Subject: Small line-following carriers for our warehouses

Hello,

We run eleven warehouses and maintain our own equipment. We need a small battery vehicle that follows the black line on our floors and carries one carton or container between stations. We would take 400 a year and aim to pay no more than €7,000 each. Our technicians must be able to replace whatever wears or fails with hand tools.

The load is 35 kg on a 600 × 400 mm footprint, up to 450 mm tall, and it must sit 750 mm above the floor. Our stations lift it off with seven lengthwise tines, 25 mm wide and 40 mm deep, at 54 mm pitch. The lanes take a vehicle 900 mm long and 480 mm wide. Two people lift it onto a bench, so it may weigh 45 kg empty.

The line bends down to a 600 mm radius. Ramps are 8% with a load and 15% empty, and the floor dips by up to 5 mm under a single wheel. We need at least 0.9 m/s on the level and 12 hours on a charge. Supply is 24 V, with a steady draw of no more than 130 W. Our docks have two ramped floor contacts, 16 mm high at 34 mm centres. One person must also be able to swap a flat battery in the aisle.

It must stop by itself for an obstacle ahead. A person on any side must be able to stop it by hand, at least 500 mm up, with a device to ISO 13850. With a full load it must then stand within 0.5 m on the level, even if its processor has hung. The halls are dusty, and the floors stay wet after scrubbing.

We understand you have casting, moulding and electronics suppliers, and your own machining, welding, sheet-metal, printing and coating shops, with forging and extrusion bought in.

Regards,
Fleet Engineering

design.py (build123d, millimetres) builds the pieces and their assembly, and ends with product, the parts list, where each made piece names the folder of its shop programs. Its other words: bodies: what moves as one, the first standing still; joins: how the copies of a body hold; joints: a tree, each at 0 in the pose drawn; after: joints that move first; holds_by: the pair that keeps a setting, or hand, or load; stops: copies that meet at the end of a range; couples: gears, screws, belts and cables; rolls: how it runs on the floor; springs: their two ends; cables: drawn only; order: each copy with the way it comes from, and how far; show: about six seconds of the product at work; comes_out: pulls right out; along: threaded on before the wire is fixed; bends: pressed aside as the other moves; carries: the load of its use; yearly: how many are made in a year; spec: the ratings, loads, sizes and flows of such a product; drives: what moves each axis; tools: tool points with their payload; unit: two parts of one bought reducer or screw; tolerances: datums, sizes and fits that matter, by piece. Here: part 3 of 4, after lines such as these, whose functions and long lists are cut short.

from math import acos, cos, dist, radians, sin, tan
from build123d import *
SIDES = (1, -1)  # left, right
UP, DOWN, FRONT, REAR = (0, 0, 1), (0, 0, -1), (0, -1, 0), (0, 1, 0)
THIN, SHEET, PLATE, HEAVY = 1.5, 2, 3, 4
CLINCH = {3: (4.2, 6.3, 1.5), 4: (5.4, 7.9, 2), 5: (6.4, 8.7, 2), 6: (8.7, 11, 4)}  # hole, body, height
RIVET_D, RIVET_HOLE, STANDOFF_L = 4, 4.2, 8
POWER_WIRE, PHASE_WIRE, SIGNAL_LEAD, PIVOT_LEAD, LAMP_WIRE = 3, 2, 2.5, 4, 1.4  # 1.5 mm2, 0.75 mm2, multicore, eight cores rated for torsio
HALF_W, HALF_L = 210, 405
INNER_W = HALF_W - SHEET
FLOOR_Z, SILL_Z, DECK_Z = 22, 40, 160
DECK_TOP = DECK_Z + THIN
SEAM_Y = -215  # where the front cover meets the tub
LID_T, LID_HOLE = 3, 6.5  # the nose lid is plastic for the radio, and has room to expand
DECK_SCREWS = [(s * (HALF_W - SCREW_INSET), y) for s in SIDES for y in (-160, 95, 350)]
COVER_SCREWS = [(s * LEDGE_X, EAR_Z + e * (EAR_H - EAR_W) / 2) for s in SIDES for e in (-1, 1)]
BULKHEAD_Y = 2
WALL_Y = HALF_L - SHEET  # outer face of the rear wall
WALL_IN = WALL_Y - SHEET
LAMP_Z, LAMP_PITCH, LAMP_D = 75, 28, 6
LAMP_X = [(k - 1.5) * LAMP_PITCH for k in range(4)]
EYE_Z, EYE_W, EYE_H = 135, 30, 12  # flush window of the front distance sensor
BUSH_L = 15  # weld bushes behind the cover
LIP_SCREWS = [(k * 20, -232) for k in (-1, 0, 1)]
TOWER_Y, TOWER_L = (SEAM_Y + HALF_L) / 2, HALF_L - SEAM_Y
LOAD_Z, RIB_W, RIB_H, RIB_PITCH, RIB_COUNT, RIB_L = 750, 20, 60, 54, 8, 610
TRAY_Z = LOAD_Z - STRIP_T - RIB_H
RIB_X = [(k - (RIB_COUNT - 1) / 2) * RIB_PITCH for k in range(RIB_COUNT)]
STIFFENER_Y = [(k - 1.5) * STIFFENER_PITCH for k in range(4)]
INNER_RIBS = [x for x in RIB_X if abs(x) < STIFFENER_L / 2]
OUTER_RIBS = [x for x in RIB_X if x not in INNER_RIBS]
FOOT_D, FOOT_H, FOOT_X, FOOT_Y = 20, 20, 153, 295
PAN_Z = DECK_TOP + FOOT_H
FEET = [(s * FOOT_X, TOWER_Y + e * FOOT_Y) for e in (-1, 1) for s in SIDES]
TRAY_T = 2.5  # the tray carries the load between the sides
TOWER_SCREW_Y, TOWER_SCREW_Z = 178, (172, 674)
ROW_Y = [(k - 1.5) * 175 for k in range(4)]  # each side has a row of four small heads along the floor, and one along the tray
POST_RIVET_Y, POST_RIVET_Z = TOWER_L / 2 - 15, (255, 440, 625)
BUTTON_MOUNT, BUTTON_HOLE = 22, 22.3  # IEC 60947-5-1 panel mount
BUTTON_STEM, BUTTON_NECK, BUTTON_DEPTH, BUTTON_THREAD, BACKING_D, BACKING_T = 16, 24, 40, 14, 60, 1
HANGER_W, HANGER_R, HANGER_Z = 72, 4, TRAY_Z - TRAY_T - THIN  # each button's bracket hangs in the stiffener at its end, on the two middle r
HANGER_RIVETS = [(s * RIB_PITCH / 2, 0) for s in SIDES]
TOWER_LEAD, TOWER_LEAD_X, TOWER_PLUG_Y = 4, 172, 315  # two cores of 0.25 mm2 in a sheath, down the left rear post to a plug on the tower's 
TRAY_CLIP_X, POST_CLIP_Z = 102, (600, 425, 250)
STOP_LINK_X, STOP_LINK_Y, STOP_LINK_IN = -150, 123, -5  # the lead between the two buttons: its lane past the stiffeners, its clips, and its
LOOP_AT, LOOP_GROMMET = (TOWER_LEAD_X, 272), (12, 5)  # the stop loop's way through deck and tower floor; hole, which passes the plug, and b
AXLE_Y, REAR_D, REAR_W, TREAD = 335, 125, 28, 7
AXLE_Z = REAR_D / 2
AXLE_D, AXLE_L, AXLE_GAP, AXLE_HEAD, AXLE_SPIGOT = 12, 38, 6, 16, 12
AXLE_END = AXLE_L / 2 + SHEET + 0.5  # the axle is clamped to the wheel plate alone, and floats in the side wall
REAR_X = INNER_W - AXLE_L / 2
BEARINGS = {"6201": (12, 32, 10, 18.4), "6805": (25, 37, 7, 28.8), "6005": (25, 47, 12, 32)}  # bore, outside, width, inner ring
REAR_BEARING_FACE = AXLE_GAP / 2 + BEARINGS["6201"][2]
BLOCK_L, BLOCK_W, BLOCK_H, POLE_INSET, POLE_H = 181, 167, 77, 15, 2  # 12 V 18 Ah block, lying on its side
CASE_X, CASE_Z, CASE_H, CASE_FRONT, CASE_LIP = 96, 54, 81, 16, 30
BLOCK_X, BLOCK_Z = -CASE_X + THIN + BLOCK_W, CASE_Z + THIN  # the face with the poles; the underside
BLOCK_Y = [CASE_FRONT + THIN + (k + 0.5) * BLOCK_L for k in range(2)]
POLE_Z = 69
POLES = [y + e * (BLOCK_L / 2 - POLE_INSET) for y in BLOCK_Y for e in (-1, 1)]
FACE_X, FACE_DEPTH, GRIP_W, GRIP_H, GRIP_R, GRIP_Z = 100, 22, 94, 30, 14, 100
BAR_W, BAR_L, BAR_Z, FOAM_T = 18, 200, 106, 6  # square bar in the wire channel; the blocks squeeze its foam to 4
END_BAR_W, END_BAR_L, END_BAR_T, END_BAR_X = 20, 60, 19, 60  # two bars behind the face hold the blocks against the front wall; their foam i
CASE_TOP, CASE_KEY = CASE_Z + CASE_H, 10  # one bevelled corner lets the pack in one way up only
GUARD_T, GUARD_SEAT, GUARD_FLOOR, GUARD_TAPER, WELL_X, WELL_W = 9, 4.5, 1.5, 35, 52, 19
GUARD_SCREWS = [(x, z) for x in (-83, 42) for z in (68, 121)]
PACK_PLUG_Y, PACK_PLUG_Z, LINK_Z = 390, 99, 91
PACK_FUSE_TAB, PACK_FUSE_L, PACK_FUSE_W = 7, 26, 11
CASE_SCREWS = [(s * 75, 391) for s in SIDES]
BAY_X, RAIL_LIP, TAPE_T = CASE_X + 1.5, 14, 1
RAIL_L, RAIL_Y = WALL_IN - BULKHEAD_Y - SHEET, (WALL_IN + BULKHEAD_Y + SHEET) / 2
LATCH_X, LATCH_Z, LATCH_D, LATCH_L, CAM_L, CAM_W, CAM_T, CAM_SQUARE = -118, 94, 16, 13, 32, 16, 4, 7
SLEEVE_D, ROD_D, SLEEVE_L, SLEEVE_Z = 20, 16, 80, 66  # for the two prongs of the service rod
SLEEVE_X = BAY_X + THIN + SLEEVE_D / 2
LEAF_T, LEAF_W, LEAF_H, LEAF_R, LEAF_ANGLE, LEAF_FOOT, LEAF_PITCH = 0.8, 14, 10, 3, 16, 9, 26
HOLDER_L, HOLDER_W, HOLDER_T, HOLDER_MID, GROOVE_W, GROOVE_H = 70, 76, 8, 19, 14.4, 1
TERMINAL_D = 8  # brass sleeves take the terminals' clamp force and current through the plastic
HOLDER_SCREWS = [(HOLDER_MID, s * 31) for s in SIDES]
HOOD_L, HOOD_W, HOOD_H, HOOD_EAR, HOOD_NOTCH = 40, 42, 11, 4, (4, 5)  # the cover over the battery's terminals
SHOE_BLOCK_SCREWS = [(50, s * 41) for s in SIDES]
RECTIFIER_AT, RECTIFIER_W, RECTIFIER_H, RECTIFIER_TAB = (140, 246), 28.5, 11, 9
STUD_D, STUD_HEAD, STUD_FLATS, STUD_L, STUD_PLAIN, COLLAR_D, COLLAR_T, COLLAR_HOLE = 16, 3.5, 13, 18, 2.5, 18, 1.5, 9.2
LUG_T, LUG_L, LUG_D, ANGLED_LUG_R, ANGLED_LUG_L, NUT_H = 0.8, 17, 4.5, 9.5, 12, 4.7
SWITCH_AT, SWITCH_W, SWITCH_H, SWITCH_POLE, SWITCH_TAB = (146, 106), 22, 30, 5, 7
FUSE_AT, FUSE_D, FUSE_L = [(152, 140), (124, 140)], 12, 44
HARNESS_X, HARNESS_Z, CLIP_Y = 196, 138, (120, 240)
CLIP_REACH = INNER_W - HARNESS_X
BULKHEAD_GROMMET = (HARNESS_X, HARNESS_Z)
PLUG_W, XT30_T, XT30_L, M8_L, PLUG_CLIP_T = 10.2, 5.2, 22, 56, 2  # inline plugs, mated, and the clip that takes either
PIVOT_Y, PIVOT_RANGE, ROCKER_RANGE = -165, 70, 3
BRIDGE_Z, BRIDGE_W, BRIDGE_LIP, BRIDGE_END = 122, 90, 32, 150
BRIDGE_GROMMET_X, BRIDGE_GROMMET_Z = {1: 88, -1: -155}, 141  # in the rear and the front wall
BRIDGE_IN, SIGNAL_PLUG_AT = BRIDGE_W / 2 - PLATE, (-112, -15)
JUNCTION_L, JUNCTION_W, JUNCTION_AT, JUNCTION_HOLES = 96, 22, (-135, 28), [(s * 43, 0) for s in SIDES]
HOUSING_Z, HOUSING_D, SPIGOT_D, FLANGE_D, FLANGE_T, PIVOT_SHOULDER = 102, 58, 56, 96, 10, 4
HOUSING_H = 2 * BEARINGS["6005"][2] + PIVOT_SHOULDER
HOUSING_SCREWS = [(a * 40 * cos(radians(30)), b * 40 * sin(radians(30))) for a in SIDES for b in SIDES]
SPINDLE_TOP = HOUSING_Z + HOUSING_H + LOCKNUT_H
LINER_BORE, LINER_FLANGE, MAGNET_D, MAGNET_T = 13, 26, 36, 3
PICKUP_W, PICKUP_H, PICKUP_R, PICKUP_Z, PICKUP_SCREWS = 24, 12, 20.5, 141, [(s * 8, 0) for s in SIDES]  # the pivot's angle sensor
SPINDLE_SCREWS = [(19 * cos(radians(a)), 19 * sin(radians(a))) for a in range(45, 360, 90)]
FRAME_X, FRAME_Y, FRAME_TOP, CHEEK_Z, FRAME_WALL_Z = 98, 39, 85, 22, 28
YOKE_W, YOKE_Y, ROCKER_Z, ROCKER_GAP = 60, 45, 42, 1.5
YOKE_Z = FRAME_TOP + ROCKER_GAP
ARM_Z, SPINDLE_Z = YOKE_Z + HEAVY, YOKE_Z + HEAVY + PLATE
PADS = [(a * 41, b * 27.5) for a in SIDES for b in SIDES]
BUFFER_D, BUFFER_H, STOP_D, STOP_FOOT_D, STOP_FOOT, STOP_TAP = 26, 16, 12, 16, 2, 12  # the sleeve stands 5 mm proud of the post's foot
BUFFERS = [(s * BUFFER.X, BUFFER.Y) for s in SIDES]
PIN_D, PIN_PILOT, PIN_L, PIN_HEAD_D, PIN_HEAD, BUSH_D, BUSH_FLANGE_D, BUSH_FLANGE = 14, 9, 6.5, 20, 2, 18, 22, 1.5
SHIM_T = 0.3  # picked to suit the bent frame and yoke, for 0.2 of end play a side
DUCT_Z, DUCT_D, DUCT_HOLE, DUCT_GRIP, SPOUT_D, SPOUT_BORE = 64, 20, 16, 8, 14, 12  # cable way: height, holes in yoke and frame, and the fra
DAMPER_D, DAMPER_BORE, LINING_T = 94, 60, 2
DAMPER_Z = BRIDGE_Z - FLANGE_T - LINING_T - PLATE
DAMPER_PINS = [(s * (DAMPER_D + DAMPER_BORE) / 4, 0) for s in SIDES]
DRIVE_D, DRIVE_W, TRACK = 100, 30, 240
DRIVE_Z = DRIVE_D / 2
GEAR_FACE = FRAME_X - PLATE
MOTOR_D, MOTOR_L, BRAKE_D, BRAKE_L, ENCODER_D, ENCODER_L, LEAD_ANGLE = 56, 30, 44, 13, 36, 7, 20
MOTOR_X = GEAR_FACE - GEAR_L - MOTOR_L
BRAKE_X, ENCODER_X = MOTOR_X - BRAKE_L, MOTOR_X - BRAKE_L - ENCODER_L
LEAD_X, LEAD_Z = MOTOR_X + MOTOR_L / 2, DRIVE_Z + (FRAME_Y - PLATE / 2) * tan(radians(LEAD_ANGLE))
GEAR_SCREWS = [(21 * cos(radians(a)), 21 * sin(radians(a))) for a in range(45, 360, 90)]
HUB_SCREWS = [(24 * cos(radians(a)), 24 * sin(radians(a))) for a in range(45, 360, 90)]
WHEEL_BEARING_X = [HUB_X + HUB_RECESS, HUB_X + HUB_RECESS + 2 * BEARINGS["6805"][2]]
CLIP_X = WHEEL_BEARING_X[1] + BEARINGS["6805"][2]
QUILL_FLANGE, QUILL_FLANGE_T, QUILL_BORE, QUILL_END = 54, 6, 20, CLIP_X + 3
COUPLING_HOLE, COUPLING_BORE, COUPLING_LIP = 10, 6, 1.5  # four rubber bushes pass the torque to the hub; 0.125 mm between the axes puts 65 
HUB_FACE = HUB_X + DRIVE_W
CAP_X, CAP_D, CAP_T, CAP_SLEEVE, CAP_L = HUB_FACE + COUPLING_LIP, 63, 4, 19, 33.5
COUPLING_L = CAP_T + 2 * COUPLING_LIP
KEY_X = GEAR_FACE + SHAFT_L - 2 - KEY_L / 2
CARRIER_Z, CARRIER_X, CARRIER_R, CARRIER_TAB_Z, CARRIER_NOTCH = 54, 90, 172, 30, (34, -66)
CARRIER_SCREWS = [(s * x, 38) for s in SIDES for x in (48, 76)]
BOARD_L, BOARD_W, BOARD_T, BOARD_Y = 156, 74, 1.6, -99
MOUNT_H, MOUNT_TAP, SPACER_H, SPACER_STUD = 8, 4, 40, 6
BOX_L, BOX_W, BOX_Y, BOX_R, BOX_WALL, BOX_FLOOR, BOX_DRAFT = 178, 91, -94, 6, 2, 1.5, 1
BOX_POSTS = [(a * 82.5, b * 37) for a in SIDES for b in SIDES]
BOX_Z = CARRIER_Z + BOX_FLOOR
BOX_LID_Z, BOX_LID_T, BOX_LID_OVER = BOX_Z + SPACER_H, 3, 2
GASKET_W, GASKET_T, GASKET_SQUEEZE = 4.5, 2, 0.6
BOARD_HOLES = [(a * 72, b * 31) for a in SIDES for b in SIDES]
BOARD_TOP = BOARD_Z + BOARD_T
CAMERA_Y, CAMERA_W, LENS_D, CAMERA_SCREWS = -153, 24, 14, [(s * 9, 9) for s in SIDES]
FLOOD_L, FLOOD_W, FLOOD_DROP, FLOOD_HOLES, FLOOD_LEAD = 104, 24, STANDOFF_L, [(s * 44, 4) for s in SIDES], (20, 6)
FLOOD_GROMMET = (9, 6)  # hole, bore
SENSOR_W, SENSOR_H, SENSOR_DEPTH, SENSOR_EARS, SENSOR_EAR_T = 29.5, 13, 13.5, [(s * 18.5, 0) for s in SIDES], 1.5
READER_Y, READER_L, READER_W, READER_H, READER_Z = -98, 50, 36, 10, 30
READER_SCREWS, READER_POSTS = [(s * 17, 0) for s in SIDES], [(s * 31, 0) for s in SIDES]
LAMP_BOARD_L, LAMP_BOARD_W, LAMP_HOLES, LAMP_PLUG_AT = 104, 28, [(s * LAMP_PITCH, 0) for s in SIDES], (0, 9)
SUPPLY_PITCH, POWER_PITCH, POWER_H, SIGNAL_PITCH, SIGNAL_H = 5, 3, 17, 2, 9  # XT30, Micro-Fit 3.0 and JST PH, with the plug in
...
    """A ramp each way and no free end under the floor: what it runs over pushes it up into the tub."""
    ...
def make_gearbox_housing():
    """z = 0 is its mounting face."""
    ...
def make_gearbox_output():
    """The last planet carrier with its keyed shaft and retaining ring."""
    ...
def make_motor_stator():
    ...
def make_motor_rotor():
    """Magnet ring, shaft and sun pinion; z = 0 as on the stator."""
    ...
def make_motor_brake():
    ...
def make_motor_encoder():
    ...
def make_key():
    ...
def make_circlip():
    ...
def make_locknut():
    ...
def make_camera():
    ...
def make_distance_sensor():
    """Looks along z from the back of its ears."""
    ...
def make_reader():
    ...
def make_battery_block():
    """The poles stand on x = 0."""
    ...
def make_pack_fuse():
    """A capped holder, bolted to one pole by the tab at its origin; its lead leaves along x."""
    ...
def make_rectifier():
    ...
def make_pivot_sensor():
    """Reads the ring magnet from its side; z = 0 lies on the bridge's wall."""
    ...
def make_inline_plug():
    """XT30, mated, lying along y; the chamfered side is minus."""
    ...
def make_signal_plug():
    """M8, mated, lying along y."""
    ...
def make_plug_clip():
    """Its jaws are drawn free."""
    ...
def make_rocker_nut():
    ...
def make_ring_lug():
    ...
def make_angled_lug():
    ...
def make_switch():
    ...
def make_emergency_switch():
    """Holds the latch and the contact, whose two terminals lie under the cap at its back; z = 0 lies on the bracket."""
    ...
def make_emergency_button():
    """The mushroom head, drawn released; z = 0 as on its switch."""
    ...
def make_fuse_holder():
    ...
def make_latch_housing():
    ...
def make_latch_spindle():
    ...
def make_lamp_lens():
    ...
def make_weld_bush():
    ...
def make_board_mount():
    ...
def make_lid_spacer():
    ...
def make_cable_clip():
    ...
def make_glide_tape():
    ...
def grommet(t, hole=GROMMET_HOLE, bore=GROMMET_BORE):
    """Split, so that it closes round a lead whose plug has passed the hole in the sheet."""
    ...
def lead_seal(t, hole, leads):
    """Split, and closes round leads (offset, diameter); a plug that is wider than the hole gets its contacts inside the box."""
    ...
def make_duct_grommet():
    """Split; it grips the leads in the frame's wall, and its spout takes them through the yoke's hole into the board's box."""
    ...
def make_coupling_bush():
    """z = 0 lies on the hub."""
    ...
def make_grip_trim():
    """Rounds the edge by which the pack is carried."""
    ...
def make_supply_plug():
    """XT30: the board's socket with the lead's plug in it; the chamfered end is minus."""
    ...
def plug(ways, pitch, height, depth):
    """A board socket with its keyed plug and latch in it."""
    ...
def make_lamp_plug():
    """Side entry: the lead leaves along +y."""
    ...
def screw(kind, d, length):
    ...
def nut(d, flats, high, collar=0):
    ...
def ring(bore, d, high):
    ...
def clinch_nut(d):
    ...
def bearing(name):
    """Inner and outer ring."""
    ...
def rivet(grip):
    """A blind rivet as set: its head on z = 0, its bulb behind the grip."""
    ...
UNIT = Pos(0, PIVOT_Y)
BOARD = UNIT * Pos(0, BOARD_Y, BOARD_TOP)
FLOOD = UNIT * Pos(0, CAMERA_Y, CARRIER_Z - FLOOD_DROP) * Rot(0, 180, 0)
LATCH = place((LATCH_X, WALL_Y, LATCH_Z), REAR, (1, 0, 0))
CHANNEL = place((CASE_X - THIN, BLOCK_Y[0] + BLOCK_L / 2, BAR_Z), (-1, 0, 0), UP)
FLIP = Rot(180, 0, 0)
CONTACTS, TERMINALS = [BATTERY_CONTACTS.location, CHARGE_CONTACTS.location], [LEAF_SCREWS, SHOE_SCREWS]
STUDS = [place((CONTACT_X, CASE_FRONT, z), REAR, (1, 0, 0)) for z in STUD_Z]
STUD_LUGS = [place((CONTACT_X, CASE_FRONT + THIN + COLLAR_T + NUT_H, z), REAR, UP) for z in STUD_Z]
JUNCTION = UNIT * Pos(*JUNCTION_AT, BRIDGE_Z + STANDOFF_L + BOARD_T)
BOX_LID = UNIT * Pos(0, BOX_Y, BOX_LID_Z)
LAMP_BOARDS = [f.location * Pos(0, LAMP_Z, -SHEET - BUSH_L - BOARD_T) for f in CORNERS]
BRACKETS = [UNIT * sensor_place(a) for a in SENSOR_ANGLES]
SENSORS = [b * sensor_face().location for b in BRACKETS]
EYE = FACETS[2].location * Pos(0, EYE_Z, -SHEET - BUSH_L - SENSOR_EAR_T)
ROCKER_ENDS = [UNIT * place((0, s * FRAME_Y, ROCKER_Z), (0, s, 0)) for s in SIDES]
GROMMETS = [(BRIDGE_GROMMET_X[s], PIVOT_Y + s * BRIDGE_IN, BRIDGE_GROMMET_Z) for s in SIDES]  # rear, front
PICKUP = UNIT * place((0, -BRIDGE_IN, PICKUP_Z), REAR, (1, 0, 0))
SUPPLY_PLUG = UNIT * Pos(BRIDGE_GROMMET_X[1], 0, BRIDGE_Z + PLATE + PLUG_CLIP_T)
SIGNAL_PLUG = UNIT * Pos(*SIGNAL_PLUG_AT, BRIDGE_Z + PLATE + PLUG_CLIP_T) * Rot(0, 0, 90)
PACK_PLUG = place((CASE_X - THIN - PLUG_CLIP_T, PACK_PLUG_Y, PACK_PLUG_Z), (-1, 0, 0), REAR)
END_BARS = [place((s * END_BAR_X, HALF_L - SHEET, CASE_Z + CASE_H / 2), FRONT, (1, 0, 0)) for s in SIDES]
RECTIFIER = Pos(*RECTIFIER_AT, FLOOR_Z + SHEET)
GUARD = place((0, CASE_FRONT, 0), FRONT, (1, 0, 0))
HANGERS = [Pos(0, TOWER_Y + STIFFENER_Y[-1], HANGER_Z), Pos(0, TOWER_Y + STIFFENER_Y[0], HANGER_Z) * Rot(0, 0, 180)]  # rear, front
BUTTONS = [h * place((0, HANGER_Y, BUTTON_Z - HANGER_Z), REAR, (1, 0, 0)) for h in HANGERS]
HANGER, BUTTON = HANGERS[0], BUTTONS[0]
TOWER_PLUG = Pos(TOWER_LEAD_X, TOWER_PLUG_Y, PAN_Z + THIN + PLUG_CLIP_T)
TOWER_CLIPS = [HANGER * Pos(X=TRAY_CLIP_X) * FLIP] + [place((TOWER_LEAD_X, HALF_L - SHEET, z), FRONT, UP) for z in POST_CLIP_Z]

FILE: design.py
LINK_CLIPS = [Pos(STOP_LINK_X, TOWER_Y + e * STOP_LINK_Y, TRAY_Z - TRAY_T) * FLIP * Rot(0, 0, 90) for e in SIDES]


def on_drive(s, x, across=UP):
    """On the drive axle, x out from the middle on side s, z outward."""
    return UNIT * place((s * x, 0, DRIVE_Z), (s, 0, 0), across)


def on_rear(s, x):
    return place((s * (REAR_X + x), AXLE_Y, AXLE_Z), (s, 0, 0), UP)


def spread(base, points, z=0, turn=Location()):
    return [base * Pos(x, y, z) * turn for x, y in points]


def on_pole(k, z=0, across=REAR):
    return place((BLOCK_X + POLE_H + z, POLES[k], POLE_Z), (1, 0, 0), across)


def on_terminal(block, leaf, z=0, turn=0):
    """Behind a contact block, on a leaf's screw."""
    return CONTACTS[block] * Pos(*TERMINALS[block][leaf], -HOLDER_T - z) * FLIP * Rot(0, 0, turn)


def sockets(piece):
    """Those on the control board, then those on the junction board."""
    return [board * Pos(*at) * Rot(0, 0, turn) for board, listed in ((BOARD, SOCKETS), (JUNCTION, JUNCTION_SOCKETS)) for name, _, at, turn in listed.values() if name == piece]


def seals(piece):
    """Each is pushed into its hole from inside the box."""
    hole, leads, places = SEALS[piece]
    seal = lead_seal(BOX_WALL, hole, leads)
    return [UNIT * place((x, box_wall(wall, z), z), (0, -wall, 0), (x, 0, 0)) * seal for wall, x, z in places]


LUGS = {
    "pack minus": on_pole(0), "pack plus": on_pole(3),
    "plus": on_terminal(0, 1), "minus": on_terminal(0, 0, turn=180), "charge return": on_terminal(0, 0, LUG_T),
    "left shoe": on_terminal(1, 0), "right shoe": on_terminal(1, 1), "link": on_pole(1, across=FRONT),
}
TOWER_SCREWS = [place((s * HALF_W, TOWER_Y + e * TOWER_SCREW_Y, z), (s, 0, 0)) for z in TOWER_SCREW_Z for s in SIDES for e in SIDES]
FLOOR_ROW, TRAY_ROW = ([place((s * HALF_W, TOWER_Y + y, z), (s, 0, 0)) for s in SIDES for y in ROW_Y] for z in TOWER_SCREW_Z)
FACE_SCREWS = spread(Pos(Z=CASE_TOP), CASE_SCREWS) + spread(Pos(Z=CASE_Z), CASE_SCREWS, turn=FLIP)


def behind(places, depth):
    """Where a nut goes: depth behind each screw's head, facing the other way."""
    return [p * Pos(Z=-depth) * FLIP for p in places]


if __name__ == "__main__":
    m3x5, m3x6, m3x8 = (screw("ISO7380", 3, n) for n in (5, 6, 8))
    m4x6, m4x12, m4x16 = (screw("ISO7380", 4, n) for n in (6, 12, 16))
    m5x8, m5x10, m5x16 = (screw("ISO7380", 5, n) for n in (8, 10, 16))
    nut3, nut4, nut5, nut6 = (clinch_nut(d) for d in (3, 4, 5, 6))
    m6x12, m5_nut = screw("ISO4762", 6, 12), nut(5, 8, NUT_H, 1.5)
    (rear_inner, rear_outer), (wheel_inner, wheel_outer), (pivot_inner, pivot_outer) = map(bearing, BEARINGS)
    rail, wheel_plate, sleeve, tape = make_bay_rail(), make_wheel_plate(), make_rod_sleeve(), make_glide_tape()
    side, end, stiffener, rib, foot = make_tower_side(), make_tower_end(), make_tray_stiffener(), make_comb_rib(), make_tower_foot()
    rear_hub, rear_tyre, rear_axle, spacer = make_rear_hub(), make_rear_tyre(), make_rear_axle(), make_axle_spacer()
    drive_hub, drive_tyre, quill, drive_flange = make_drive_hub(), make_drive_tyre(), make_quill(), make_drive_flange()
    gearbox, output, stator, rotor, brake, encoder = make_gearbox_housing(), make_gearbox_output(), make_motor_stator(), make_motor_rotor(), make_motor_brake(), make_motor_encoder()
    key, circlip, pin, bush, stop_post = make_key(), make_circlip(), make_rocker_pin(), make_rocker_bush(), make_stop_post()
    bracket, sensor, mount, lid_spacer = make_sensor_bracket(), make_distance_sensor(), make_board_mount(), make_lid_spacer()
    lamp_board, lamp_plug, lens, weld_bush = make_lamp_board(), make_lamp_plug(), make_lamp_lens(), make_weld_bush()
    block, stud, collar, leaf, shoe, lug = make_battery_block(), make_contact_stud(), make_stud_collar(), make_contact_leaf(), make_shoe_leaf(), make_ring_lug()
    fuse_holder, clip, washer4, standoff = make_fuse_holder(), make_cable_clip(), ring(4.3, 12, 1), ring(3, CLINCH[3][0], STANDOFF_L)
    power_plug, signal_plug = (lambda n: plug(n, POWER_PITCH, POWER_H, 6)), (lambda n: plug(n, SIGNAL_PITCH, SIGNAL_H, 4.5))

    rear_bearings = [on_rear(s, x) for s in SIDES for x in (-REAR_BEARING_FACE, AXLE_GAP / 2)]
    wheel_bearings = [on_drive(s, x) for s in SIDES for x in WHEEL_BEARING_X]
    pivot_bearings = [UNIT * Pos(Z=z) for z in (HOUSING_Z, HOUSING_Z + HOUSING_H - BEARINGS["6005"][2])]
    deck_screws, lid_screws = spread(Pos(Z=DECK_TOP), DECK_SCREWS), spread(Pos(Z=DECK_Z + LID_T), LID_SCREWS + LIP_SCREWS)
    cover_screws = [place((x, SEAM_Y + SHEET, z), REAR) for x, z in COVER_SCREWS]
    foot_screws = spread(Pos(Z=PAN_Z + THIN), FEET)
    carrier_screws = [UNIT * place((x, -FRAME_Y - SHEET, z), FRONT) for x, z in CARRIER_SCREWS]
    bracket_screws = [b * Pos(Z=SHEET) for b in BRACKETS]
    sensor_screws = [p for s in SENSORS for p in spread(s, SENSOR_EARS, SENSOR_EAR_T)]
    bush_screws = [p for b in LAMP_BOARDS for p in spread(b, LAMP_HOLES, turn=FLIP)] + spread(EYE, SENSOR_EARS, turn=FLIP)
    holder_screws = [p for c, screws in zip(CONTACTS, (HOLDER_SCREWS, SHOE_BLOCK_SCREWS)) for p in spread(c, screws, -HOLDER_T, FLIP)]
    leaves = [p for c, screws in zip(CONTACTS, TERMINALS) for p in spread(c, screws, -GROOVE_H)]
    couplings = [p for s in SIDES for p in spread(on_drive(s, HUB_FACE), HUB_SCREWS)]
    fuses = [place((x, WALL_Y, z), REAR, (1, 0, 0)) for x, z in FUSE_AT]
    axle_screws, rectifier_screw = [on_rear(s, AXLE_END) for s in SIDES], RECTIFIER * Pos(Z=RECTIFIER_H)
    under_tray = Pos(0, TOWER_Y, TRAY_Z - TRAY_T)
    lead_way = (0, -cos(radians(LEAD_ANGLE)), sin(radians(LEAD_ANGLE)))

    assembly = Compound(children=[
        Location() * make_tub(),  # Tub-1
        Pos(0, WALL_Y) * make_rear_wall(),  # Rear wall-1
        Pos(0, BULKHEAD_Y) * make_bulkhead(),  # Bulkhead-1
        UNIT * make_pivot_bridge(),  # Pivot bridge-1
        *[Pos(s * BAY_X, RAIL_Y) * Rot(0, 0, 90 - 90 * s) * rail for s in SIDES],  # Bay rail
        *[Pos(s * (BAY_X + THIN - RAIL_LIP / 2 - 1), RAIL_Y, CASE_Z - TAPE_T) * tape for s in SIDES],  # Glide tape
        *[Pos(s * (INNER_W - AXLE_L), AXLE_Y, AXLE_Z) * Rot(0, 90 - 90 * s, 0) * wheel_plate for s in SIDES],  # Wheel plate
        *[place((s * SLEEVE_X, WALL_IN, SLEEVE_Z), FRONT) * sleeve for s in SIDES],  # Rod sleeve
        Pos(Z=DECK_Z) * make_deck(),  # Deck-1
        *[p * m5x8 for p in deck_screws],  # Deck screw
        *[p * nut5 for p in behind(deck_screws, THIN + SHEET)],  # Deck nut
        Pos(Z=DECK_Z) * make_nose_lid(),  # Nose lid-1
        *[p * m5x10 for p in lid_screws],  # Lid screw
        *[p * nut5 for p in behind(lid_screws[:5], LID_T + SHEET) + behind(lid_screws[5:], LID_T + PLATE)],  # Lid nut
        Location() * make_front_cover(),  # Front cover-1
        *[p * m5x8 for p in cover_screws],  # Cover screw
        *[p * nut5 for p in behind(cover_screws, 2 * SHEET)],  # Cover nut
        *[p * Pos(Z=-BUSH_L - t) * weld_bush for p, t in zip(bush_screws, 4 * [BOARD_T] + 2 * [SENSOR_EAR_T])],  # Weld bush
        *[p * m3x8 for p in bush_screws],  # Bush screw
        *[f.location * Pos(x, LAMP_Z) * lens for f in CORNERS for x in LAMP_X],  # Lamp lens
        *[p * lamp_board for p in LAMP_BOARDS],  # Lamp board
        *[p * Pos(*LAMP_PLUG_AT, BOARD_T) * lamp_plug for p in LAMP_BOARDS],  # Lamp plug
        FACETS[2].location * Pos(0, EYE_Z, -SHEET) * make_sensor_window(),  # Sensor window-1

        *[p * foot for p in spread(Pos(Z=DECK_TOP), FEET)],  # Tower foot
        *[p * bolt for bolt in [screw("ISO7380", 6, 30)] for p in foot_screws],  # Foot screw
        *[p * nut6 for p in behind(foot_screws[:2], FOOT_H + 2 * THIN) + behind(foot_screws[2:], FOOT_H + 2 * THIN + SHEET)],  # Foot nut
        Pos(0, TOWER_Y, PAN_Z) * make_tower_floor(),  # Tower floor-1
        *[place((s * INNER_W, TOWER_Y, 0), (s, 0, 0), (0, s, 0)) * side for s in SIDES],  # Tower side
        *[Pos(0, TOWER_Y - e * TOWER_L / 2) * Rot(0, 0, 90 - 90 * e) * end for e in SIDES],  # Tower end
        *[place((s * HALF_W, TOWER_Y + e * POST_RIVET_Y, z), (s, 0, 0)) * r for r in [rivet(2 * SHEET)] for s in SIDES for e in SIDES for z in POST_RIVET_Z],  # Post rivet
        *[p * m5x8 for p in TOWER_SCREWS],  # Tower screw
        *[p * nut5 for p in behind(TOWER_SCREWS[:4], SHEET + THIN) + behind(TOWER_SCREWS[4:], SHEET + TRAY_T)],  # Tower nut
        *[p * m4x6 for p in FLOOR_ROW],  # Floor screw
        *[p * nut4 for p in behind(FLOOR_ROW, SHEET + THIN)],  # Floor nut
        *[p * r for r in [rivet(SHEET + TRAY_T)] for p in TRAY_ROW],  # Tray rivet
        Pos(0, TOWER_Y, TRAY_Z) * make_top_tray(),  # Top tray-1
        *[under_tray * Pos(Y=y) * stiffener for y in STIFFENER_Y],  # Tray stiffener
        *[Pos(x, TOWER_Y, TRAY_Z) * rib for x in RIB_X],  # Comb rib
        *[Pos(x, TOWER_Y, TRAY_Z + RIB_H) * strip for strip in [make_grip_strip()] for x in RIB_X],  # Grip strip
        *[under_tray * Pos(x, y) * FLIP * r for r in [rivet(TRAY_T + THIN)] for x in OUTER_RIBS for y in STIFFENER_Y],  # Rib rivet
        *[under_tray * Pos(x, y, -THIN) * FLIP * r for r in [rivet(TRAY_T + 2 * THIN)] for x in INNER_RIBS for y in STIFFENER_Y if (x, abs(y) - STIFFENER_Y[-1]) not in HANGER_RIVETS],  # Stiffener rivet
        *[h * hanger for hanger in [make_button_bracket()] for h in HANGERS],  # Button bracket
        *[p * r for r in [rivet(PLATE + TRAY_T + 2 * THIN)] for h in HANGERS for p in spread(h, HANGER_RIVETS, -PLATE, FLIP)],  # Bracket rivet
        *[p * backing for backing in [ring(BUTTON_HOLE, BACKING_D, BACKING_T)] for p in BUTTONS],  # Button backing
        *[p * switch for switch in [make_emergency_switch()] for p in BUTTONS],  # Emergency stop switch
        *[p * head for head in [make_emergency_button()] for p in BUTTONS],  # Emergency stop button
        *[p * n for n in [nut(BUTTON_MOUNT, 28, 6)] for p in behind(BUTTONS, PLATE)],  # Button nut
        TOWER_PLUG * make_signal_plug(),  # Tower plug-1
        *[Pos(*LOOP_AT, z) * grommet(THIN, *LOOP_GROMMET) for z in (DECK_Z, PAN_Z)],  # Loop grommet

        *[on_rear(s, 0) * rear_hub for s in SIDES],  # Rear hub
        *[on_rear(s, 0) * rear_tyre for s in SIDES],  # Rear tyre
        *[p * rear_inner for p in rear_bearings],  # Rear bearing inner
        *[p * rear_outer for p in rear_bearings],  # Rear bearing outer
        *[on_rear(s, REAR_BEARING_FACE) * rear_axle for s in SIDES],  # Rear axle
        *[on_rear(s, -REAR_BEARING_FACE) * FLIP * axle_collar for axle_collar in [make_axle_collar()] for s in SIDES],  # Axle collar
        *[on_rear(s, -AXLE_GAP / 2) * spacer for s in SIDES],  # Axle spacer
        *[p * bolt for bolt in [screw("ISO7380", 6, 50)] for p in axle_screws],  # Axle screw
        *[p * nut6 for p in behind(axle_screws, AXLE_END + AXLE_L / 2 + PLATE)],  # Axle nut

        UNIT * Pos(Z=HOUSING_Z) * make_pivot_housing(),  # Pivot housing-1
        *[p * m6x12 for p in spread(UNIT, HOUSING_SCREWS, BRIDGE_Z + PLATE)],  # Housing screw
        *[p * pivot_inner for p in pivot_bearings],  # Pivot bearing inner
        *[p * pivot_outer for p in pivot_bearings],  # Pivot bearing outer
        pivot_bearings[0] * Pos(Z=BEARINGS["6005"][2]) * make_pivot_spacer(),  # Pivot spacer-1
        UNIT * Pos(Z=SPINDLE_Z) * make_spindle(),  # Spindle-1
        UNIT * Pos(Z=HOUSING_Z + HOUSING_H) * make_locknut(),  # Locknut-1
        UNIT * Pos(Z=SPINDLE_TOP) * make_spindle_liner(),  # Spindle liner-1
        UNIT * Pos(Z=SPINDLE_TOP) * ring(LINER_FLANGE + 0.1, MAGNET_D, MAGNET_T),  # Pivot magnet-1
        PICKUP * make_pivot_sensor(),  # Pivot sensor-1
        *[p * m3x8 for p in spread(PICKUP, PICKUP_SCREWS, -PLATE, FLIP)],  # Pivot sensor screw
        UNIT * Pos(Z=ARM_Z) * make_stop_arm(),  # Stop arm-1
        UNIT * Pos(Z=DAMPER_Z + PLATE) * ring(DAMPER_BORE, DAMPER_D, LINING_T),  # Damper lining-1
        UNIT * Pos(Z=DAMPER_Z) * make_damper_disc(),  # Damper disc-1
        *[p * damper_pin for damper_pin in [make_damper_pin()] for p in spread(UNIT, DAMPER_PINS, DAMPER_Z)],  # Damper pin
        *[p * spring for spring in [make_damper_spring()] for p in spread(UNIT, DAMPER_PINS, SPINDLE_Z)],  # Damper spring
        UNIT * make_yoke(),  # Yoke-1
        *[p * bolt for bolt in [screw("ISO4762", 5, 12)] for p in spread(UNIT, SPINDLE_SCREWS, YOKE_Z, FLIP)],  # Spindle screw
        *[p * stop_post for p in spread(UNIT, BUFFERS, BRIDGE_Z)],  # Stop post
        *[p * buffer for buffer in [ring(STOP_D, BUFFER_D, BUFFER_H)] for p in spread(UNIT, BUFFERS, BRIDGE_Z - BUFFER_H)],  # Buffer
        *[p * m6x12 for p in spread(UNIT, BUFFERS, BRIDGE_Z + PLATE)],  # Stop screw
        *[p * Pos(Z=YOKE_Y - HEAVY - FRAME_Y) * bush for p in ROCKER_ENDS],  # Rocker bush
        *[p * shim for shim in [ring(PIN_D, PIN_HEAD_D, SHIM_T)] for p in ROCKER_ENDS],  # Rocker shim
        *[p * pin for p in ROCKER_ENDS],  # Rocker pin
        *[p * Pos(Z=PIN_L + PIN_HEAD) * bolt for bolt in [screw("ISO4762", 6, 20)] for p in ROCKER_ENDS],  # Rocker screw
        *[p * n for n in [make_rocker_nut()] for p in behind(ROCKER_ENDS, PLATE)],  # Rocker nut
        *[p * pad for pad in [make_rocker_pad()] for p in spread(UNIT, PADS, FRAME_TOP)],  # Rocker pad

        UNIT * make_drive_frame(),  # Drive frame-1
        UNIT * place((0, PLATE - FRAME_Y, DUCT_Z), FRONT) * make_duct_grommet(),  # Duct grommet-1
        *[UNIT * place((s * LEAD_X, PLATE - FRAME_Y, LEAD_Z), FRONT) * grommet(PLATE) for s in SIDES],  # Lead grommet
        *[on_drive(s, GEAR_FACE) * gearbox for s in SIDES],  # Gearbox housing
        *[on_drive(s, GEAR_FACE) * output for s in SIDES],  # Gearbox output
        *[on_drive(s, MOTOR_X, lead_way) * stator for s in SIDES],  # Motor stator
        *[on_drive(s, MOTOR_X) * rotor for s in SIDES],  # Motor rotor
        *[on_drive(s, BRAKE_X) * brake for s in SIDES],  # Motor brake
        *[on_drive(s, ENCODER_X) * encoder for s in SIDES],  # Motor encoder
        *[on_drive(s, FRAME_X) * quill for s in SIDES],  # Quill
        *[p * bolt for bolt in [screw("ISO4762", 4, 16)] for s in SIDES for p in spread(on_drive(s, FRAME_X + QUILL_FLANGE_T), GEAR_SCREWS)],  # Quill screw
        *[p * wheel_inner for p in wheel_bearings],  # Wheel bearing inner
        *[p * wheel_outer for p in wheel_bearings],  # Wheel bearing outer
        *[on_drive(s, CLIP_X) * circlip for s in SIDES],  # Circlip
        *[on_drive(s, TRACK / 2) * drive_hub for s in SIDES],  # Drive hub
        *[on_drive(s, TRACK / 2) * drive_tyre for s in SIDES],  # Drive tyre
        *[on_drive(s, KEY_X) * key for s in SIDES],  # Key
        *[on_drive(s, CAP_X) * drive_flange for s in SIDES],  # Drive flange
        *[p * rubber for rubber in [make_coupling_bush()] for p in couplings],  # Coupling bush
        *[p * tube for tube in [ring(4.3, COUPLING_BORE, COUPLING_L)] for p in couplings],  # Coupling sleeve
        *[p * Pos(Z=COUPLING_L) * washer4 for p in couplings],  # Coupling washer
        *[p * Pos(Z=COUPLING_L + 1) * m4x16 for p in couplings],  # Flange screw

        UNIT * make_sensor_carrier(),  # Sensor carrier-1
        *[p * m5x8 for p in carrier_screws],  # Carrier screw
        *[p * nut5 for p in behind(carrier_screws, SHEET + PLATE)],  # Carrier nut
        *[p * bracket for p in BRACKETS],  # Sensor bracket
        *[p * m4x6 for p in bracket_screws],  # Bracket screw
        *[p * nut4 for p in behind(bracket_screws, 2 * SHEET)],  # Bracket nut
        *[p * sensor for p in SENSORS + [EYE]],  # Distance sensor
        *[p * m3x6 for p in sensor_screws],  # Sensor screw
        *[p * nut3 for p in behind(sensor_screws, SENSOR_EAR_T + SHEET)],  # Sensor nut
        UNIT * Pos(0, CAMERA_Y, CARRIER_Z) * make_camera(),  # Camera-1
        *[p * m3x6 for p in spread(UNIT * Pos(Y=CAMERA_Y), CAMERA_SCREWS, CARRIER_Z - SHEET, FLIP)],  # Camera screw
        FLOOD * make_flood_board(),  # Flood board-1
        UNIT * Pos(FLOOD_LEAD[0], CAMERA_Y + FLOOD_LEAD[1], CARRIER_Z - SHEET) * grommet(SHEET, *FLOOD_GROMMET),  # Flood grommet-1
        *[p * standoff for p in spread(FLOOD, FLOOD_HOLES, -FLOOD_DROP)],  # Flood standoff
        *[p * m3x6 for p in spread(FLOOD, FLOOD_HOLES, BOARD_T)],  # Flood screw
        UNIT * Pos(0, READER_Y, READER_Z) * make_reader_holder(),  # Reader holder-1
        UNIT * Pos(0, READER_Y, READER_Z) * make_reader(),  # RFID reader-1
        *[p * m3x8 for p in spread(UNIT * Pos(Y=READER_Y), READER_SCREWS, READER_Z + 3)],  # Reader screw
        *[p * bolt for bolt in [screw("ISO7380", 3.9, 13)] for p in spread(UNIT * Pos(Y=READER_Y), READER_POSTS, BOX_Z)],  # Holder screw
        *[p * nut3 for p in spread(UNIT, shifted(BOARD_HOLES, y=BOARD_Y) + shifted(BOX_POSTS, y=BOX_Y), CARRIER_Z - SHEET, FLIP)],  # Mount nut
        UNIT * make_board_box(),  # Board box-1
        *[seal for seal in seals("Lead seal")],  # Lead seal
        *[seal for seal in seals("Flood seal")],  # Flood seal
        *[seal for seal in seals("Encoder seal")],  # Encoder seal
        *[seal for seal in seals("Motor seal")],  # Motor seal

        UNIT * Pos(*FLOOR_SEAL_AT, CARRIER_Z) * lead_seal(BOX_FLOOR, FLOOR_SEAL_HOLE, [(0, SIGNAL_LEAD)]),  # Reader seal-1
        *[p * mount for p in spread(BOARD, BOARD_HOLES, BOX_Z - BOARD_TOP)],  # Board mount
        BOARD * Pos(Z=-BOARD_T) * make_control_board(),  # Control board-1
        *[p * m3x5 for p in spread(BOARD, BOARD_HOLES)],  # Board screw
        *[p * make_supply_plug() for p in sockets("Supply plug")],  # Supply plug
        *[p * power_plug(3) for p in sockets("Motor plug")],  # Motor plug
        *[p * signal_plug(8) for p in sockets("Eight-way plug")],  # Eight-way plug
        *[p * signal_plug(4) for p in sockets("Four-way plug")],  # Four-way plug
        *[p * signal_plug(3) for p in sockets("Three-way plug")],  # Three-way plug
        *[p * signal_plug(2) for p in sockets("Two-way plug")],  # Two-way plug
        *[p * lid_spacer for p in spread(BOX_LID, BOX_POSTS, -SPACER_H)],  # Lid spacer
        BOX_LID * Pos(Z=-GASKET_T) * make_lid_gasket(),  # Lid gasket-1
        BOX_LID * make_board_lid(),  # Board lid-1
        *[p * m3x8 for p in spread(BOX_LID, BOX_POSTS, BOX_LID_T)],  # Board lid screw

        CONTACTS[0] * make_contact_block(),  # Contact block-1
        CONTACTS[0] * Pos(Z=-HOLDER_T) * FLIP * make_terminal_cover(),  # Terminal cover-1
        *[p * Pos(Z=HOOD_EAR) * m4x16 for p in holder_screws[:2]],  # Terminal cover screw
        CONTACTS[1] * make_shoe_block(),  # Shoe block-1
        *[p * m4x12 for p in holder_screws[2:]],  # Block screw
        *[p * nut4 for p in behind(holder_screws, HOLDER_T + SHEET)],  # Block nut
        *[p * FLIP * tube for tube in [ring(5.3, TERMINAL_D, HOLDER_T - GROOVE_H)] for p in leaves],  # Terminal sleeve
        *[p * leaf for p in leaves[:2]],  # Contact leaf
        *[p * shoe for p in leaves[2:]],  # Shoe leaf
        *[p * Pos(Z=LEAF_T) * m5x16 for p in leaves],  # Terminal screw
        *[on_terminal(b, k, LUG_T * (2 if b == k == 0 else 1)) * m5_nut for b in (0, 1) for k in (0, 1)],  # Terminal nut
        *[p * lug for p in LUGS.values()],  # Ring lug
        place((SWITCH_AT[0], WALL_Y, SWITCH_AT[1]), REAR, (1, 0, 0)) * make_switch(),  # Main switch-1
        *[p * fuse_holder for p in fuses],  # Fuse holder
        *[p * n for n in [nut(FUSE_D, 18, 6)] for p in behind(fuses, SHEET)],  # Fuse nut
        place((BULKHEAD_GROMMET[0], BULKHEAD_Y, BULKHEAD_GROMMET[1]), REAR) * grommet(SHEET),  # Bulkhead grommet-1
        *[place(p, (0, s, 0)) * grommet(PLATE) for p, s in zip(GROMMETS, SIDES)],  # Bridge grommet
        *[p * clip for p in [place((INNER_W, y, HARNESS_Z), (-1, 0, 0), REAR) for y in CLIP_Y] + TOWER_CLIPS + LINK_CLIPS],  # Cable clip
        *[p * plug_clip for plug_clip in [make_plug_clip()] for p in (SUPPLY_PLUG, SIGNAL_PLUG, PACK_PLUG, TOWER_PLUG)],  # Plug clip
        *[p * pair for pair in [make_inline_plug()] for p in (SUPPLY_PLUG, PACK_PLUG)],  # Inline plug
        SIGNAL_PLUG * make_signal_plug(),  # Signal plug-1
        *[p * standoff for p in spread(JUNCTION, JUNCTION_HOLES, -BOARD_T - STANDOFF_L)],  # Junction standoff
        JUNCTION * Pos(Z=-BOARD_T) * make_junction_board(),  # Junction board-1
        *[p * m3x6 for p in spread(JUNCTION, JUNCTION_HOLES)],  # Junction screw
        RECTIFIER * make_rectifier(),  # Rectifier-1
        rectifier_screw * m5x16,  # Rectifier screw-1
        behind([rectifier_screw], RECTIFIER_H + SHEET)[0] * nut5,  # Rectifier nut-1

        Location() * make_battery_case(),  # Battery case-1
        GUARD * make_contact_guard(),  # Contact guard-1
        *[p * post for post in [ring(3, CLINCH[3][0], THIN + GUARD_SEAT)] for p in spread(GUARD, GUARD_SCREWS, -THIN)],  # Guard standoff
        *[p * m3x5 for p in spread(GUARD, GUARD_SCREWS, GUARD_SEAT)],  # Guard screw
        *[p * bar for bar in [make_end_bar()] for p in END_BARS],  # End bar
        *[p * Pos(Z=END_BAR_T) * pad for pad in [make_end_pad()] for p in END_BARS],  # End pad
        Pos(0, HALF_L) * make_battery_face(),  # Battery face-1
        place((0, HALF_L - SHEET, GRIP_Z), REAR, (1, 0, 0)) * make_grip_trim(),  # Grip trim-1
        *[p * m4x6 for p in FACE_SCREWS],  # Face screw
        *[p * nut4 for p in behind(FACE_SCREWS, THIN + SHEET)],  # Face nut
        *[Pos(BLOCK_X, y, BLOCK_Z) * block for y in BLOCK_Y],  # Battery block
        CHANNEL * make_pole_spacer(),  # Pole spacer-1
        CHANNEL * Pos(Z=BAR_W) * make_spacer_foam(),  # Spacer foam-1
        on_pole(2) * make_pack_fuse(),  # Pack fuse-1
        *[on_pole(k, LUG_T) * m5x8 for k in range(4)],  # Pole screw
        *[p * Pos(Z=-COLLAR_T) * stud for p in STUDS],  # Contact stud
        *[q * collar for p in STUDS for q in (p, p * Pos(Z=THIN) * FLIP)],  # Stud collar
        *[p * Pos(Z=THIN + COLLAR_T) * n for n in [nut(5, 8, NUT_H)] for p in STUDS],  # Collar nut
        *[p * angled for angled in [make_angled_lug()] for p in STUD_LUGS],  # Angled lug
        *[p * Pos(Z=LUG_T) * m5_nut for p in STUD_LUGS],  # Stud nut
        LATCH * make_latch_housing(),  # Latch housing-1
        LATCH * make_latch_spindle(),  # Latch spindle-1
        LATCH * Pos(Z=-SHEET) * FLIP * nut(LATCH_D, 24, 8),  # Latch nut-1
        LATCH * Pos(Z=-LATCH_L - CAM_T) * make_latch_cam(),  # Latch cam-1
        LATCH * Pos(Z=-LATCH_L - CAM_T) * FLIP * washer4,  # Cam washer-1
        LATCH * Pos(Z=-LATCH_L - CAM_T - 1) * FLIP * screw("ISO7380", 4, 8),  # Cam screw-1
    ])


# ---------------------------------------------------------------- cables

RED, BLACK, GREY, BLUE, BROWN = "#c0281e plastic", "black plastic", "grey plastic", "#1e50b4 plastic", "#6b4226 plastic"


def cable(d, finish, *runs):
    """A cable along runs of (body, corners); each corner is rounded to 3.3 diameters, a slight one over 4 mm."""
    through = []
    for body, corners in runs:
        p = [Vector(c) for c in corners]
        ways = [(b - a).normalized() for a, b in zip(p, p[1:])]
        spots = [(p[0], ways[0])]
        for corner, a, b in zip(p[1:], ways, ways[1:]):
            if a.dot(b) < 0.9999:
                radius = max(3.3 * d, 2 / tan(acos(a.dot(b)) / 2))
                spots += zip(rounded_corner(corner - a, corner, corner + b, radius), (a, (a + b).normalized(), b))
        spots.append((p[-1], ways[-1]))
        spots = [s for s, after in zip(spots, spots[1:]) if (after[0] - s[0]).length > 1.5] + spots[-1:]
        through += [[body, [round(v, 2) for v in at], [round(v, 3) for v in way]] for at, way in spots]
    return {"d": d, "finish": finish, "through": through}


def spot(location, *point):
    return tuple((location * Pos(*point)).position)


def in_unit(*points):
    return [(x, y + PIVOT_Y, z) for x, y, z in points]


def into(socket, over, offset=0):
    """The last two corners of a lead: over its plug at height over, and down into it."""
    piece, _, (x, y), _ = SOCKETS[socket]
    top = BOARD_TOP + (POWER_H if piece in ("Supply plug", "Motor plug") else SIGNAL_H)
    return in_unit((x + offset, y + BOARD_Y, over), (x + offset, y + BOARD_Y, top))


def into_junction(socket, over, offset=0):
    """The last three corners of a lead: from the front, over its plug on the junction board, and down into it."""
    x, y, z = spot(JUNCTION, JUNCTION_SOCKETS[socket][2][0] + offset, 0, SIGNAL_H)
    return [(x, y - 21, over), (x, y, over), (x, y, z)]


def from_lug(name, run):
    """The first two corners of a wire that leaves a ring lug."""
    return [spot(LUGS[name], LUG_L + n, 0, LUG_D / 2 + 0.1) for n in (0, run)]


def pivot_lead(d, finish, loop, x, y, socket, offset=0):
    """From its inline plug round a slack loop in the bridge, down the spindle, between the motors, out through the duct and up to the board."""
    over = BOX_LID_Z - 3.4
    above = in_unit((x, y, LOOP_Z), (x, y, SPINDLE_TOP - 5))
    below = in_unit((x, y, FRAME_TOP - 4), (x, y, DUCT_Z - y), (x, RISER_Y - y, DUCT_Z - y), (x, RISER_Y - y, over))
    return cable(d, finish, ("chassis", loop + above), ("drive unit", below + into(socket, over, offset)))


def through_bridge(side, across, up):
    """Inward through the bridge's rear (1) or front (-1) grommet."""
    x, z = BRIDGE_GROMMET_X[side] + across, BRIDGE_GROMMET_Z + up
    return in_unit((x, side * 95, z), (x, side * (BRIDGE_IN - 10), z))


def from_inline(location, pole, end, run):
    """The first two corners of the plus (1) or minus (-1) wire at one end of an inline XT30."""
    return [spot(location, pole * SUPPLY_PITCH / 2, end * (XT30_L / 2 + n), XT30_T / 2) for n in (0, run)]


def from_signal(end, run):
    """The first two corners of the one eight-core lead at the drive unit's (-1) or the chassis's (1) end of the M8 plug."""
    return [spot(SIGNAL_PLUG, 0, end * (M8_L / 2 + n), PLUG_W / 2) for n in (0, run)]


def from_rectifier(a, b, top):
    return [spot(RECTIFIER, a * RECTIFIER_TAB, b * RECTIFIER_TAB, z) for z in (2 * RECTIFIER_H, top - FLOOR_Z - SHEET)]


def from_switch(pole, tab, run):
    """The first two corners at a tab of the supply's (1) or the stop loop's (-1) pole."""
    return [(SWITCH_AT[0] + pole * SWITCH_POLE, SWITCH_TAB_Y - n, SWITCH_AT[1] + tab * SWITCH_TAB) for n in (0, run)]


RISER_Y, PHASE_RISER_Y, LOOP_Z, CROSSING_Z = -55, -58.5, 154, 150
TAB_Y, SWITCH_TAB_Y = WALL_Y - FUSE_L, WALL_Y - 29
(MAIN_X, FUSE_Z), (CHARGE_X, _) = FUSE_AT
FEED, SWITCHED, RETURN, *STOP_PAIR = ((HARNESS_X + dx, HARNESS_Z + dz) for dx, dz in ((-2, -1.6), (-1.4, 2), (2, -1.6), (1.2, 2.8), (2.6, 1.6)))
SHOE_Z = FLOOR_Z + SHEET + HOLDER_T + LUG_D / 2 + 0.1
LANE_X = CASE_X - THIN - PLUG_CLIP_T - XT30_T / 2


def along_wall(wire, *ys):
    return [(wire[0], y, wire[1]) for y in ys]


def cover_lead(d, finish, start, across, up, socket, offset=0):
    return cable(d, finish, ("chassis", start + through_bridge(-1, across, up) + into_junction(socket, CROSSING_Z, offset)))


def from_lamp(board, pin):
    x, y, z = spot(board, LAMP_PLUG_AT[0] + pin * SIGNAL_PITCH / 2, LAMP_PLUG_AT[1] + 6.5, BOARD_T + 2.4)
    return [(x, y, z), (x, y, BRIDGE_GROMMET_Z)]


def from_tower(core, low):
    """The first three corners of one of the stop loop's two wires: out of the tower's plug, and down through floor and deck."""
    x, y, z = spot(TOWER_PLUG, core * SIGNAL_PITCH / 2, -M8_L / 2, PLUG_W / 2)
    return [(x, y, z), (x, LOOP_AT[1], z), (x, LOOP_AT[1], low)]


def tower_lead():
    """From the rear emergency stop along the stiffener and down the post to the tower's plug."""
    (_, y, z), (_, post_y, top) = (spot(clip, 0, 0, CLIP_REACH) for clip in TOWER_CLIPS[:2])
    start, out, end = spot(BUTTON, 0, 0, -BUTTON_DEPTH), spot(BUTTON, 0, 0, -BUTTON_DEPTH - 20), spot(TOWER_PLUG, 0, M8_L / 2, PLUG_W / 2)
    across = [start, out, (HANGER_W / 2, *out[1:]), (TRAY_CLIP_X - 30, y, z), (TOWER_LEAD_X, y, z)]
    return cable(TOWER_LEAD, BLACK, ("chassis", across + [(TOWER_LEAD_X, post_y, top + 40), (TOWER_LEAD_X, post_y, end[2]), end]))


def button_lead():
    """Puts the front emergency stop in series: at the rear one, one core goes to the contact, and the other is spliced to the tower's lead under the cap."""
    (x, back, z), (_, ahead, _) = (spot(clip, 0, 0, CLIP_REACH) for clip in LINK_CLIPS)
    rear, front = ([spot(b, dx, 0, -BUTTON_DEPTH - n) for n in (0, 40)] for b, dx in zip(BUTTONS, (STOP_LINK_IN, 0)))
    return cable(TOWER_LEAD, BLACK, ("chassis", rear + [(x, back + 30, z), (x, ahead - 30, z)] + front[::-1]))


def stop_wire(start, tab, lane):
    """From start along the left wall and across the bridge to the junction board."""
    end = into_junction("stop loop", CROSSING_Z, -1.5 * tab * SIGNAL_PITCH)
    crossing = in_unit(*[(x, -30 - tab, CROSSING_Z) for x in (BRIDGE_GROMMET_X[1] + tab, end[0][0])])
    return cable(LAMP_WIRE, BLUE, ("chassis", start + along_wall(lane, -46) + through_bridge(1, tab, 2.6) + crossing + end))


def link_wire():
    """A slack loop from the front block's pole to the fuse on the rear block's."""
    start, end = from_lug("link", 12), [spot(on_pole(2), PACK_FUSE_TAB + PACK_FUSE_L + n, 0, 4) for n in (12, 0)]
    return cable(POWER_WIRE, RED, ("battery", start + [(*start[1][:2], LINK_Z), (*end[0][:2], LINK_Z)] + end))


def shoe_wire(lug, run, tab):
    start, top = from_lug(lug, run), from_rectifier(tab, tab, 72)
    x, y = top[0][0] + 8 * tab, top[0][1] - RECTIFIER_W
    return cable(POWER_WIRE, BROWN, ("chassis", start + [(x, start[1][1], SHOE_Z), (x, y, SHOE_Z), (x, y, 72)] + top[::-1]))


def motor_leads(s, name):
    out, slope = MOTOR_D / 2 + 2, radians(LEAD_ANGLE)
    level = (DRIVE_Z - PHASE_Z) / tan(slope)
    phases = [(s * LEAD_X + k * POWER_PITCH, k * POWER_PITCH) for k in (-1, 0, 1)]
    encoder_x, brake_x, top = s * (ENCODER_X + ENCODER_L / 2), s * (BRAKE_X + 4), FRAME_TOP - 3
    through_seal = lambda lead, y: [(s * (ENCODER_SEAL_X + lead * ENCODER_SEAL_GAP), at, SEAL_Z) for at in (y, RISER_Y)]
    return [
        *[cable(PHASE_WIRE, colour, ("drive unit", in_unit((x, -out * cos(slope), DRIVE_Z + out * sin(slope)), (x, level, PHASE_Z), (x, PHASE_RISER_Y, PHASE_Z), (x, PHASE_RISER_Y, 90)) + into(name + " motor", 90, offset)))
          for (x, offset), colour in zip(phases, (BROWN, BLACK, BLUE))],
        cable(SIGNAL_LEAD, GREY, ("drive unit", in_unit((encoder_x, 0, DRIVE_Z + ENCODER_D / 2 + 1), (encoder_x, 0, top), (s * 52, 7, top), *through_seal(1, -14)) + into(name + " encoder", SEAL_Z))),
        cable(PHASE_WIRE, BLACK, ("drive unit", in_unit((brake_x, 0, DRIVE_Z + BRAKE_D / 2 + 1), (brake_x, 0, top), (s * 47, -3, top), *through_seal(-1, -16)) + into(name + " brake", SEAL_Z))),
    ]


def sensor_lead(k):
    """Up in front of the carrier, and square through its seal."""
    start, end = spot(SENSORS[k - 1], 0, SENSOR_H / 2, 4), into(f"sensor {k}", SEAL_Z)
    return cable(SIGNAL_LEAD, GREY, ("drive unit", [start, (*start[:2], SEAL_Z), *in_unit((end[0][0], BOX_Y - BOX_W / 2 - 8, SEAL_Z)), *end]))


# Supply rails
#   24 V, 14 A peak: two 12 V 18 Ah blocks, joined by a wire link with a 25 A fuse -> XT30 pack plug -> contact studs -> contact leaves -> 15 A main fuse
#     -> main switch, first pole (20 A) -> XT30 inline plug in the bridge -> 1.5 mm2 pair down the spindle -> XT30 supply plug on the control board
#   24 V motor rail, 13.2 A peak: from the supply through the board's soft-starting high-side switch
#   24 V branch rail, 0.5 A: through a 0.75 A resettable fuse, for lamps, flood board, stop loop and brakes
#   5 V, 1 A: step-down converter on the board; all that leaves it passes a 1.1 A resettable fuse.  3.3 V, 0.4 A: regulator, for processor and radio
#     A comparator lets the converter start from 24 V, and stops it under 22 V or when the processor says so at 80% discharge. The pack then gives 0.5 mA until it is charged or swapped
#   Charging, 2.5 A: floor shoes -> bridge rectifier -> 5 A fuse -> battery side of the main fuse; the return goes to the minus leaf.
#     The shoes are dead off the dock, either polarity charges, and a charge that fails shows in the pack voltage, which the processor reads
# Stopping
#   Stop loop, 0.42 A: branch rail -> spindle -> junction board -> tower plug -> contacts of both emergency stops in series (2 A) -> tower plug -> main switch, second pole -> junction board -> spindle -> board.
#     It feeds both brakes and gates both drivers and the motor rail. Either emergency stop, the main switch, a broken lead or the pulled tower plug opens it,
#     and the brakes drop in without the processor and whatever the motors feed back
#     Pulling a button out or switching on again moves nothing: the processor has read the open loop, and keeps drivers and brakes gated until it gets a new start order by radio
#   A 30 ms watchdog resets a hung processor, with the same result
#   The brakes give 108 N: 1.4 m/s2 and 0.4 m loaded, where 1.6 m/s2 would lift a wheel at full lock. They hold 1.4 times the steepest slope allowed
#     The steering damper holds the pivot meanwhile, with one brake 22% over its rating and the other 22% under; steering against it takes 15 N a wheel
#   For an obstacle the motors brake at 2 m/s2, in 0.37 m with the delay. The controller holds 0.95 m/s at most, and slows to 0.5 m/s from 20 degrees of pivot, and to 0.15 m/s from 60
#   Slopes are 10% at most loaded and 20% empty. A full load is started at 1.5 m/s2 on the level and 0.5 m/s2 on 10%, the empty vehicle at 0.2 m/s2 on 20%
#     Markers on the track slow it to 0.3 m/s on ramps, and mute the four low sensors at a ramp's foot, where the front sensor keeps watch. Ramps over 15% are rounded to a radius of 5 m
# Loads
#   Each motor (3.3 A rated, 6.6 A peak): its own 8 A three-phase driver, three 0.75 mm2 wires to its motor plug
#   Each brake (24 V, 0.21 A, held at half voltage): diode and two-way plug. Both hang on the same two low-side switches in series: they drop in together, even if one switch is bridged
#   Each encoder with Hall tracks: 5 V, eight-way plug, through a level buffer; A and B go to a timer, the Hall tracks to interrupts
#   Camera and RFID reader: 5 V and a serial port with a divider each, four-way plugs.  Flood board: 24 V low-side switch, two-way plug
#   Four swivelling distance sensors, whose fans overlap across the vehicle's width: 5 V, analogue inputs, three-way plugs
#   Front sensor and pivot sensor (5 V, analogue inputs), both corner lamp boards and the stop loop: a plug each on the junction board in the bridge,
#     from there one eight-core lead to the M8 inline plug, and one down the spindle to the eight-way cover plug
#   Mean draw, half the runs loaded: 19 W to roll, 2.5 W brakes, 6 W electronics and lamps, which is 12.5 h from 80% of 432 Wh; 130 W is the draw on a slope
#   A lead of several cores is drawn as one, the receptacles on switch, fuse and rectifier tabs are left off, and the bundle's twist in the spindle is not drawn
CABLES = [
    link_wire(),
    cable(POWER_WIRE, RED, ("battery", from_lug("pack plus", 11) + from_inline(PACK_PLUG, 1, 1, 6)[::-1])),
    cable(POWER_WIRE, BLACK, ("battery", from_lug("pack minus", 12) + [(LANE_X, 100, PACK_PLUG_Z - XT30_L / 2 - 16)] + from_inline(PACK_PLUG, -1, 1, 16)[::-1])),
    *[cable(POWER_WIRE, colour, ("battery", [spot(lug, ANGLED_LUG_R, 0, ANGLED_LUG_L + n) for n in (0, 12)] + [(LANE_X, 85, end[1][2])] + end[::-1]))
      for colour, lug, end in zip((RED, BLACK), STUD_LUGS, (from_inline(PACK_PLUG, 1, -1, 14), from_inline(PACK_PLUG, -1, -1, 10.5)))],
    cable(POWER_WIRE, RED, ("chassis", from_lug("plus", 45) + along_wall(FEED, -24, 290) + [(MAIN_X, 325, FUSE_Z + 3), (MAIN_X, TAB_Y, FUSE_Z + 3)])),
    cable(POWER_WIRE, RED, ("chassis", [(MAIN_X, TAB_Y, FUSE_Z - 3), (MAIN_X, 338, FUSE_Z - 3)] + from_switch(1, -1, 36)[::-1])),
    cable(POWER_WIRE, RED, ("chassis", from_switch(1, 1, 18) + [(172, 345, 135)] + along_wall(SWITCHED, 305, -40) + through_bridge(1, 1.8, -1) + from_inline(SUPPLY_PLUG, 1, 1, 4)[::-1])),
    cable(POWER_WIRE, BLACK, ("chassis", from_lug("minus", 26) + [(10, -16, BRIDGE_GROMMET_Z)] + through_bridge(1, -1.8, -1) + from_inline(SUPPLY_PLUG, -1, 1, 4)[::-1])),
    *[pivot_lead(POWER_WIRE, colour, from_inline(SUPPLY_PLUG, pole, -1, 20 + 2 * pole) + in_unit((52, -31 - 2 * pole, 140), (42, 10 - 2 * pole, LOOP_Z)), 1.8, -1.5 * pole, "supply", pole * SUPPLY_PITCH / 2)
      for pole, colour in ((1, RED), (-1, BLACK))],
    pivot_lead(PIVOT_LEAD, GREY, from_signal(-1, 12) + in_unit((-48, 14, LOOP_Z)), -1.7, 0, "cover"),
    cable(PIVOT_LEAD, GREY, ("chassis", from_signal(1, 21) + into_junction("drive unit", LOOP_Z))),
    stop_wire(from_tower(1, CROSSING_Z) + [(STOP_PAIR[0][0], LOOP_AT[1], CROSSING_Z)] + along_wall(STOP_PAIR[0], 256), 1, STOP_PAIR[0]),
    stop_wire(from_switch(-1, -1, 50) + along_wall(STOP_PAIR[1], 295), -1, STOP_PAIR[1]),
    cable(SIGNAL_LEAD, GREY, ("chassis", [spot(PICKUP, x, 0, 8) for x in (-PICKUP_W / 2, SIGNAL_PLUG_AT[0] + 14)] + into_junction("pivot sensor", CROSSING_Z - 1))),
    shoe_wire("left shoe", 11, 1), shoe_wire("right shoe", 21, -1),
    cable(POWER_WIRE, RED, ("chassis", from_rectifier(-1, 1, FUSE_Z + 3) + [(CHARGE_X, 300, FUSE_Z + 3), (CHARGE_X, TAB_Y, FUSE_Z + 3)])),
    cable(POWER_WIRE, RED, ("chassis", [(CHARGE_X, TAB_Y, FUSE_Z - 3), (CHARGE_X, 342, FUSE_Z - 3), (MAIN_X, 342, FUSE_Z + 3), (MAIN_X, TAB_Y, FUSE_Z + 3)])),
    cable(POWER_WIRE, BLACK, ("chassis", from_rectifier(1, -1, 110) + along_wall(RETURN, 170, -30) + from_lug("charge return", 50)[::-1])),
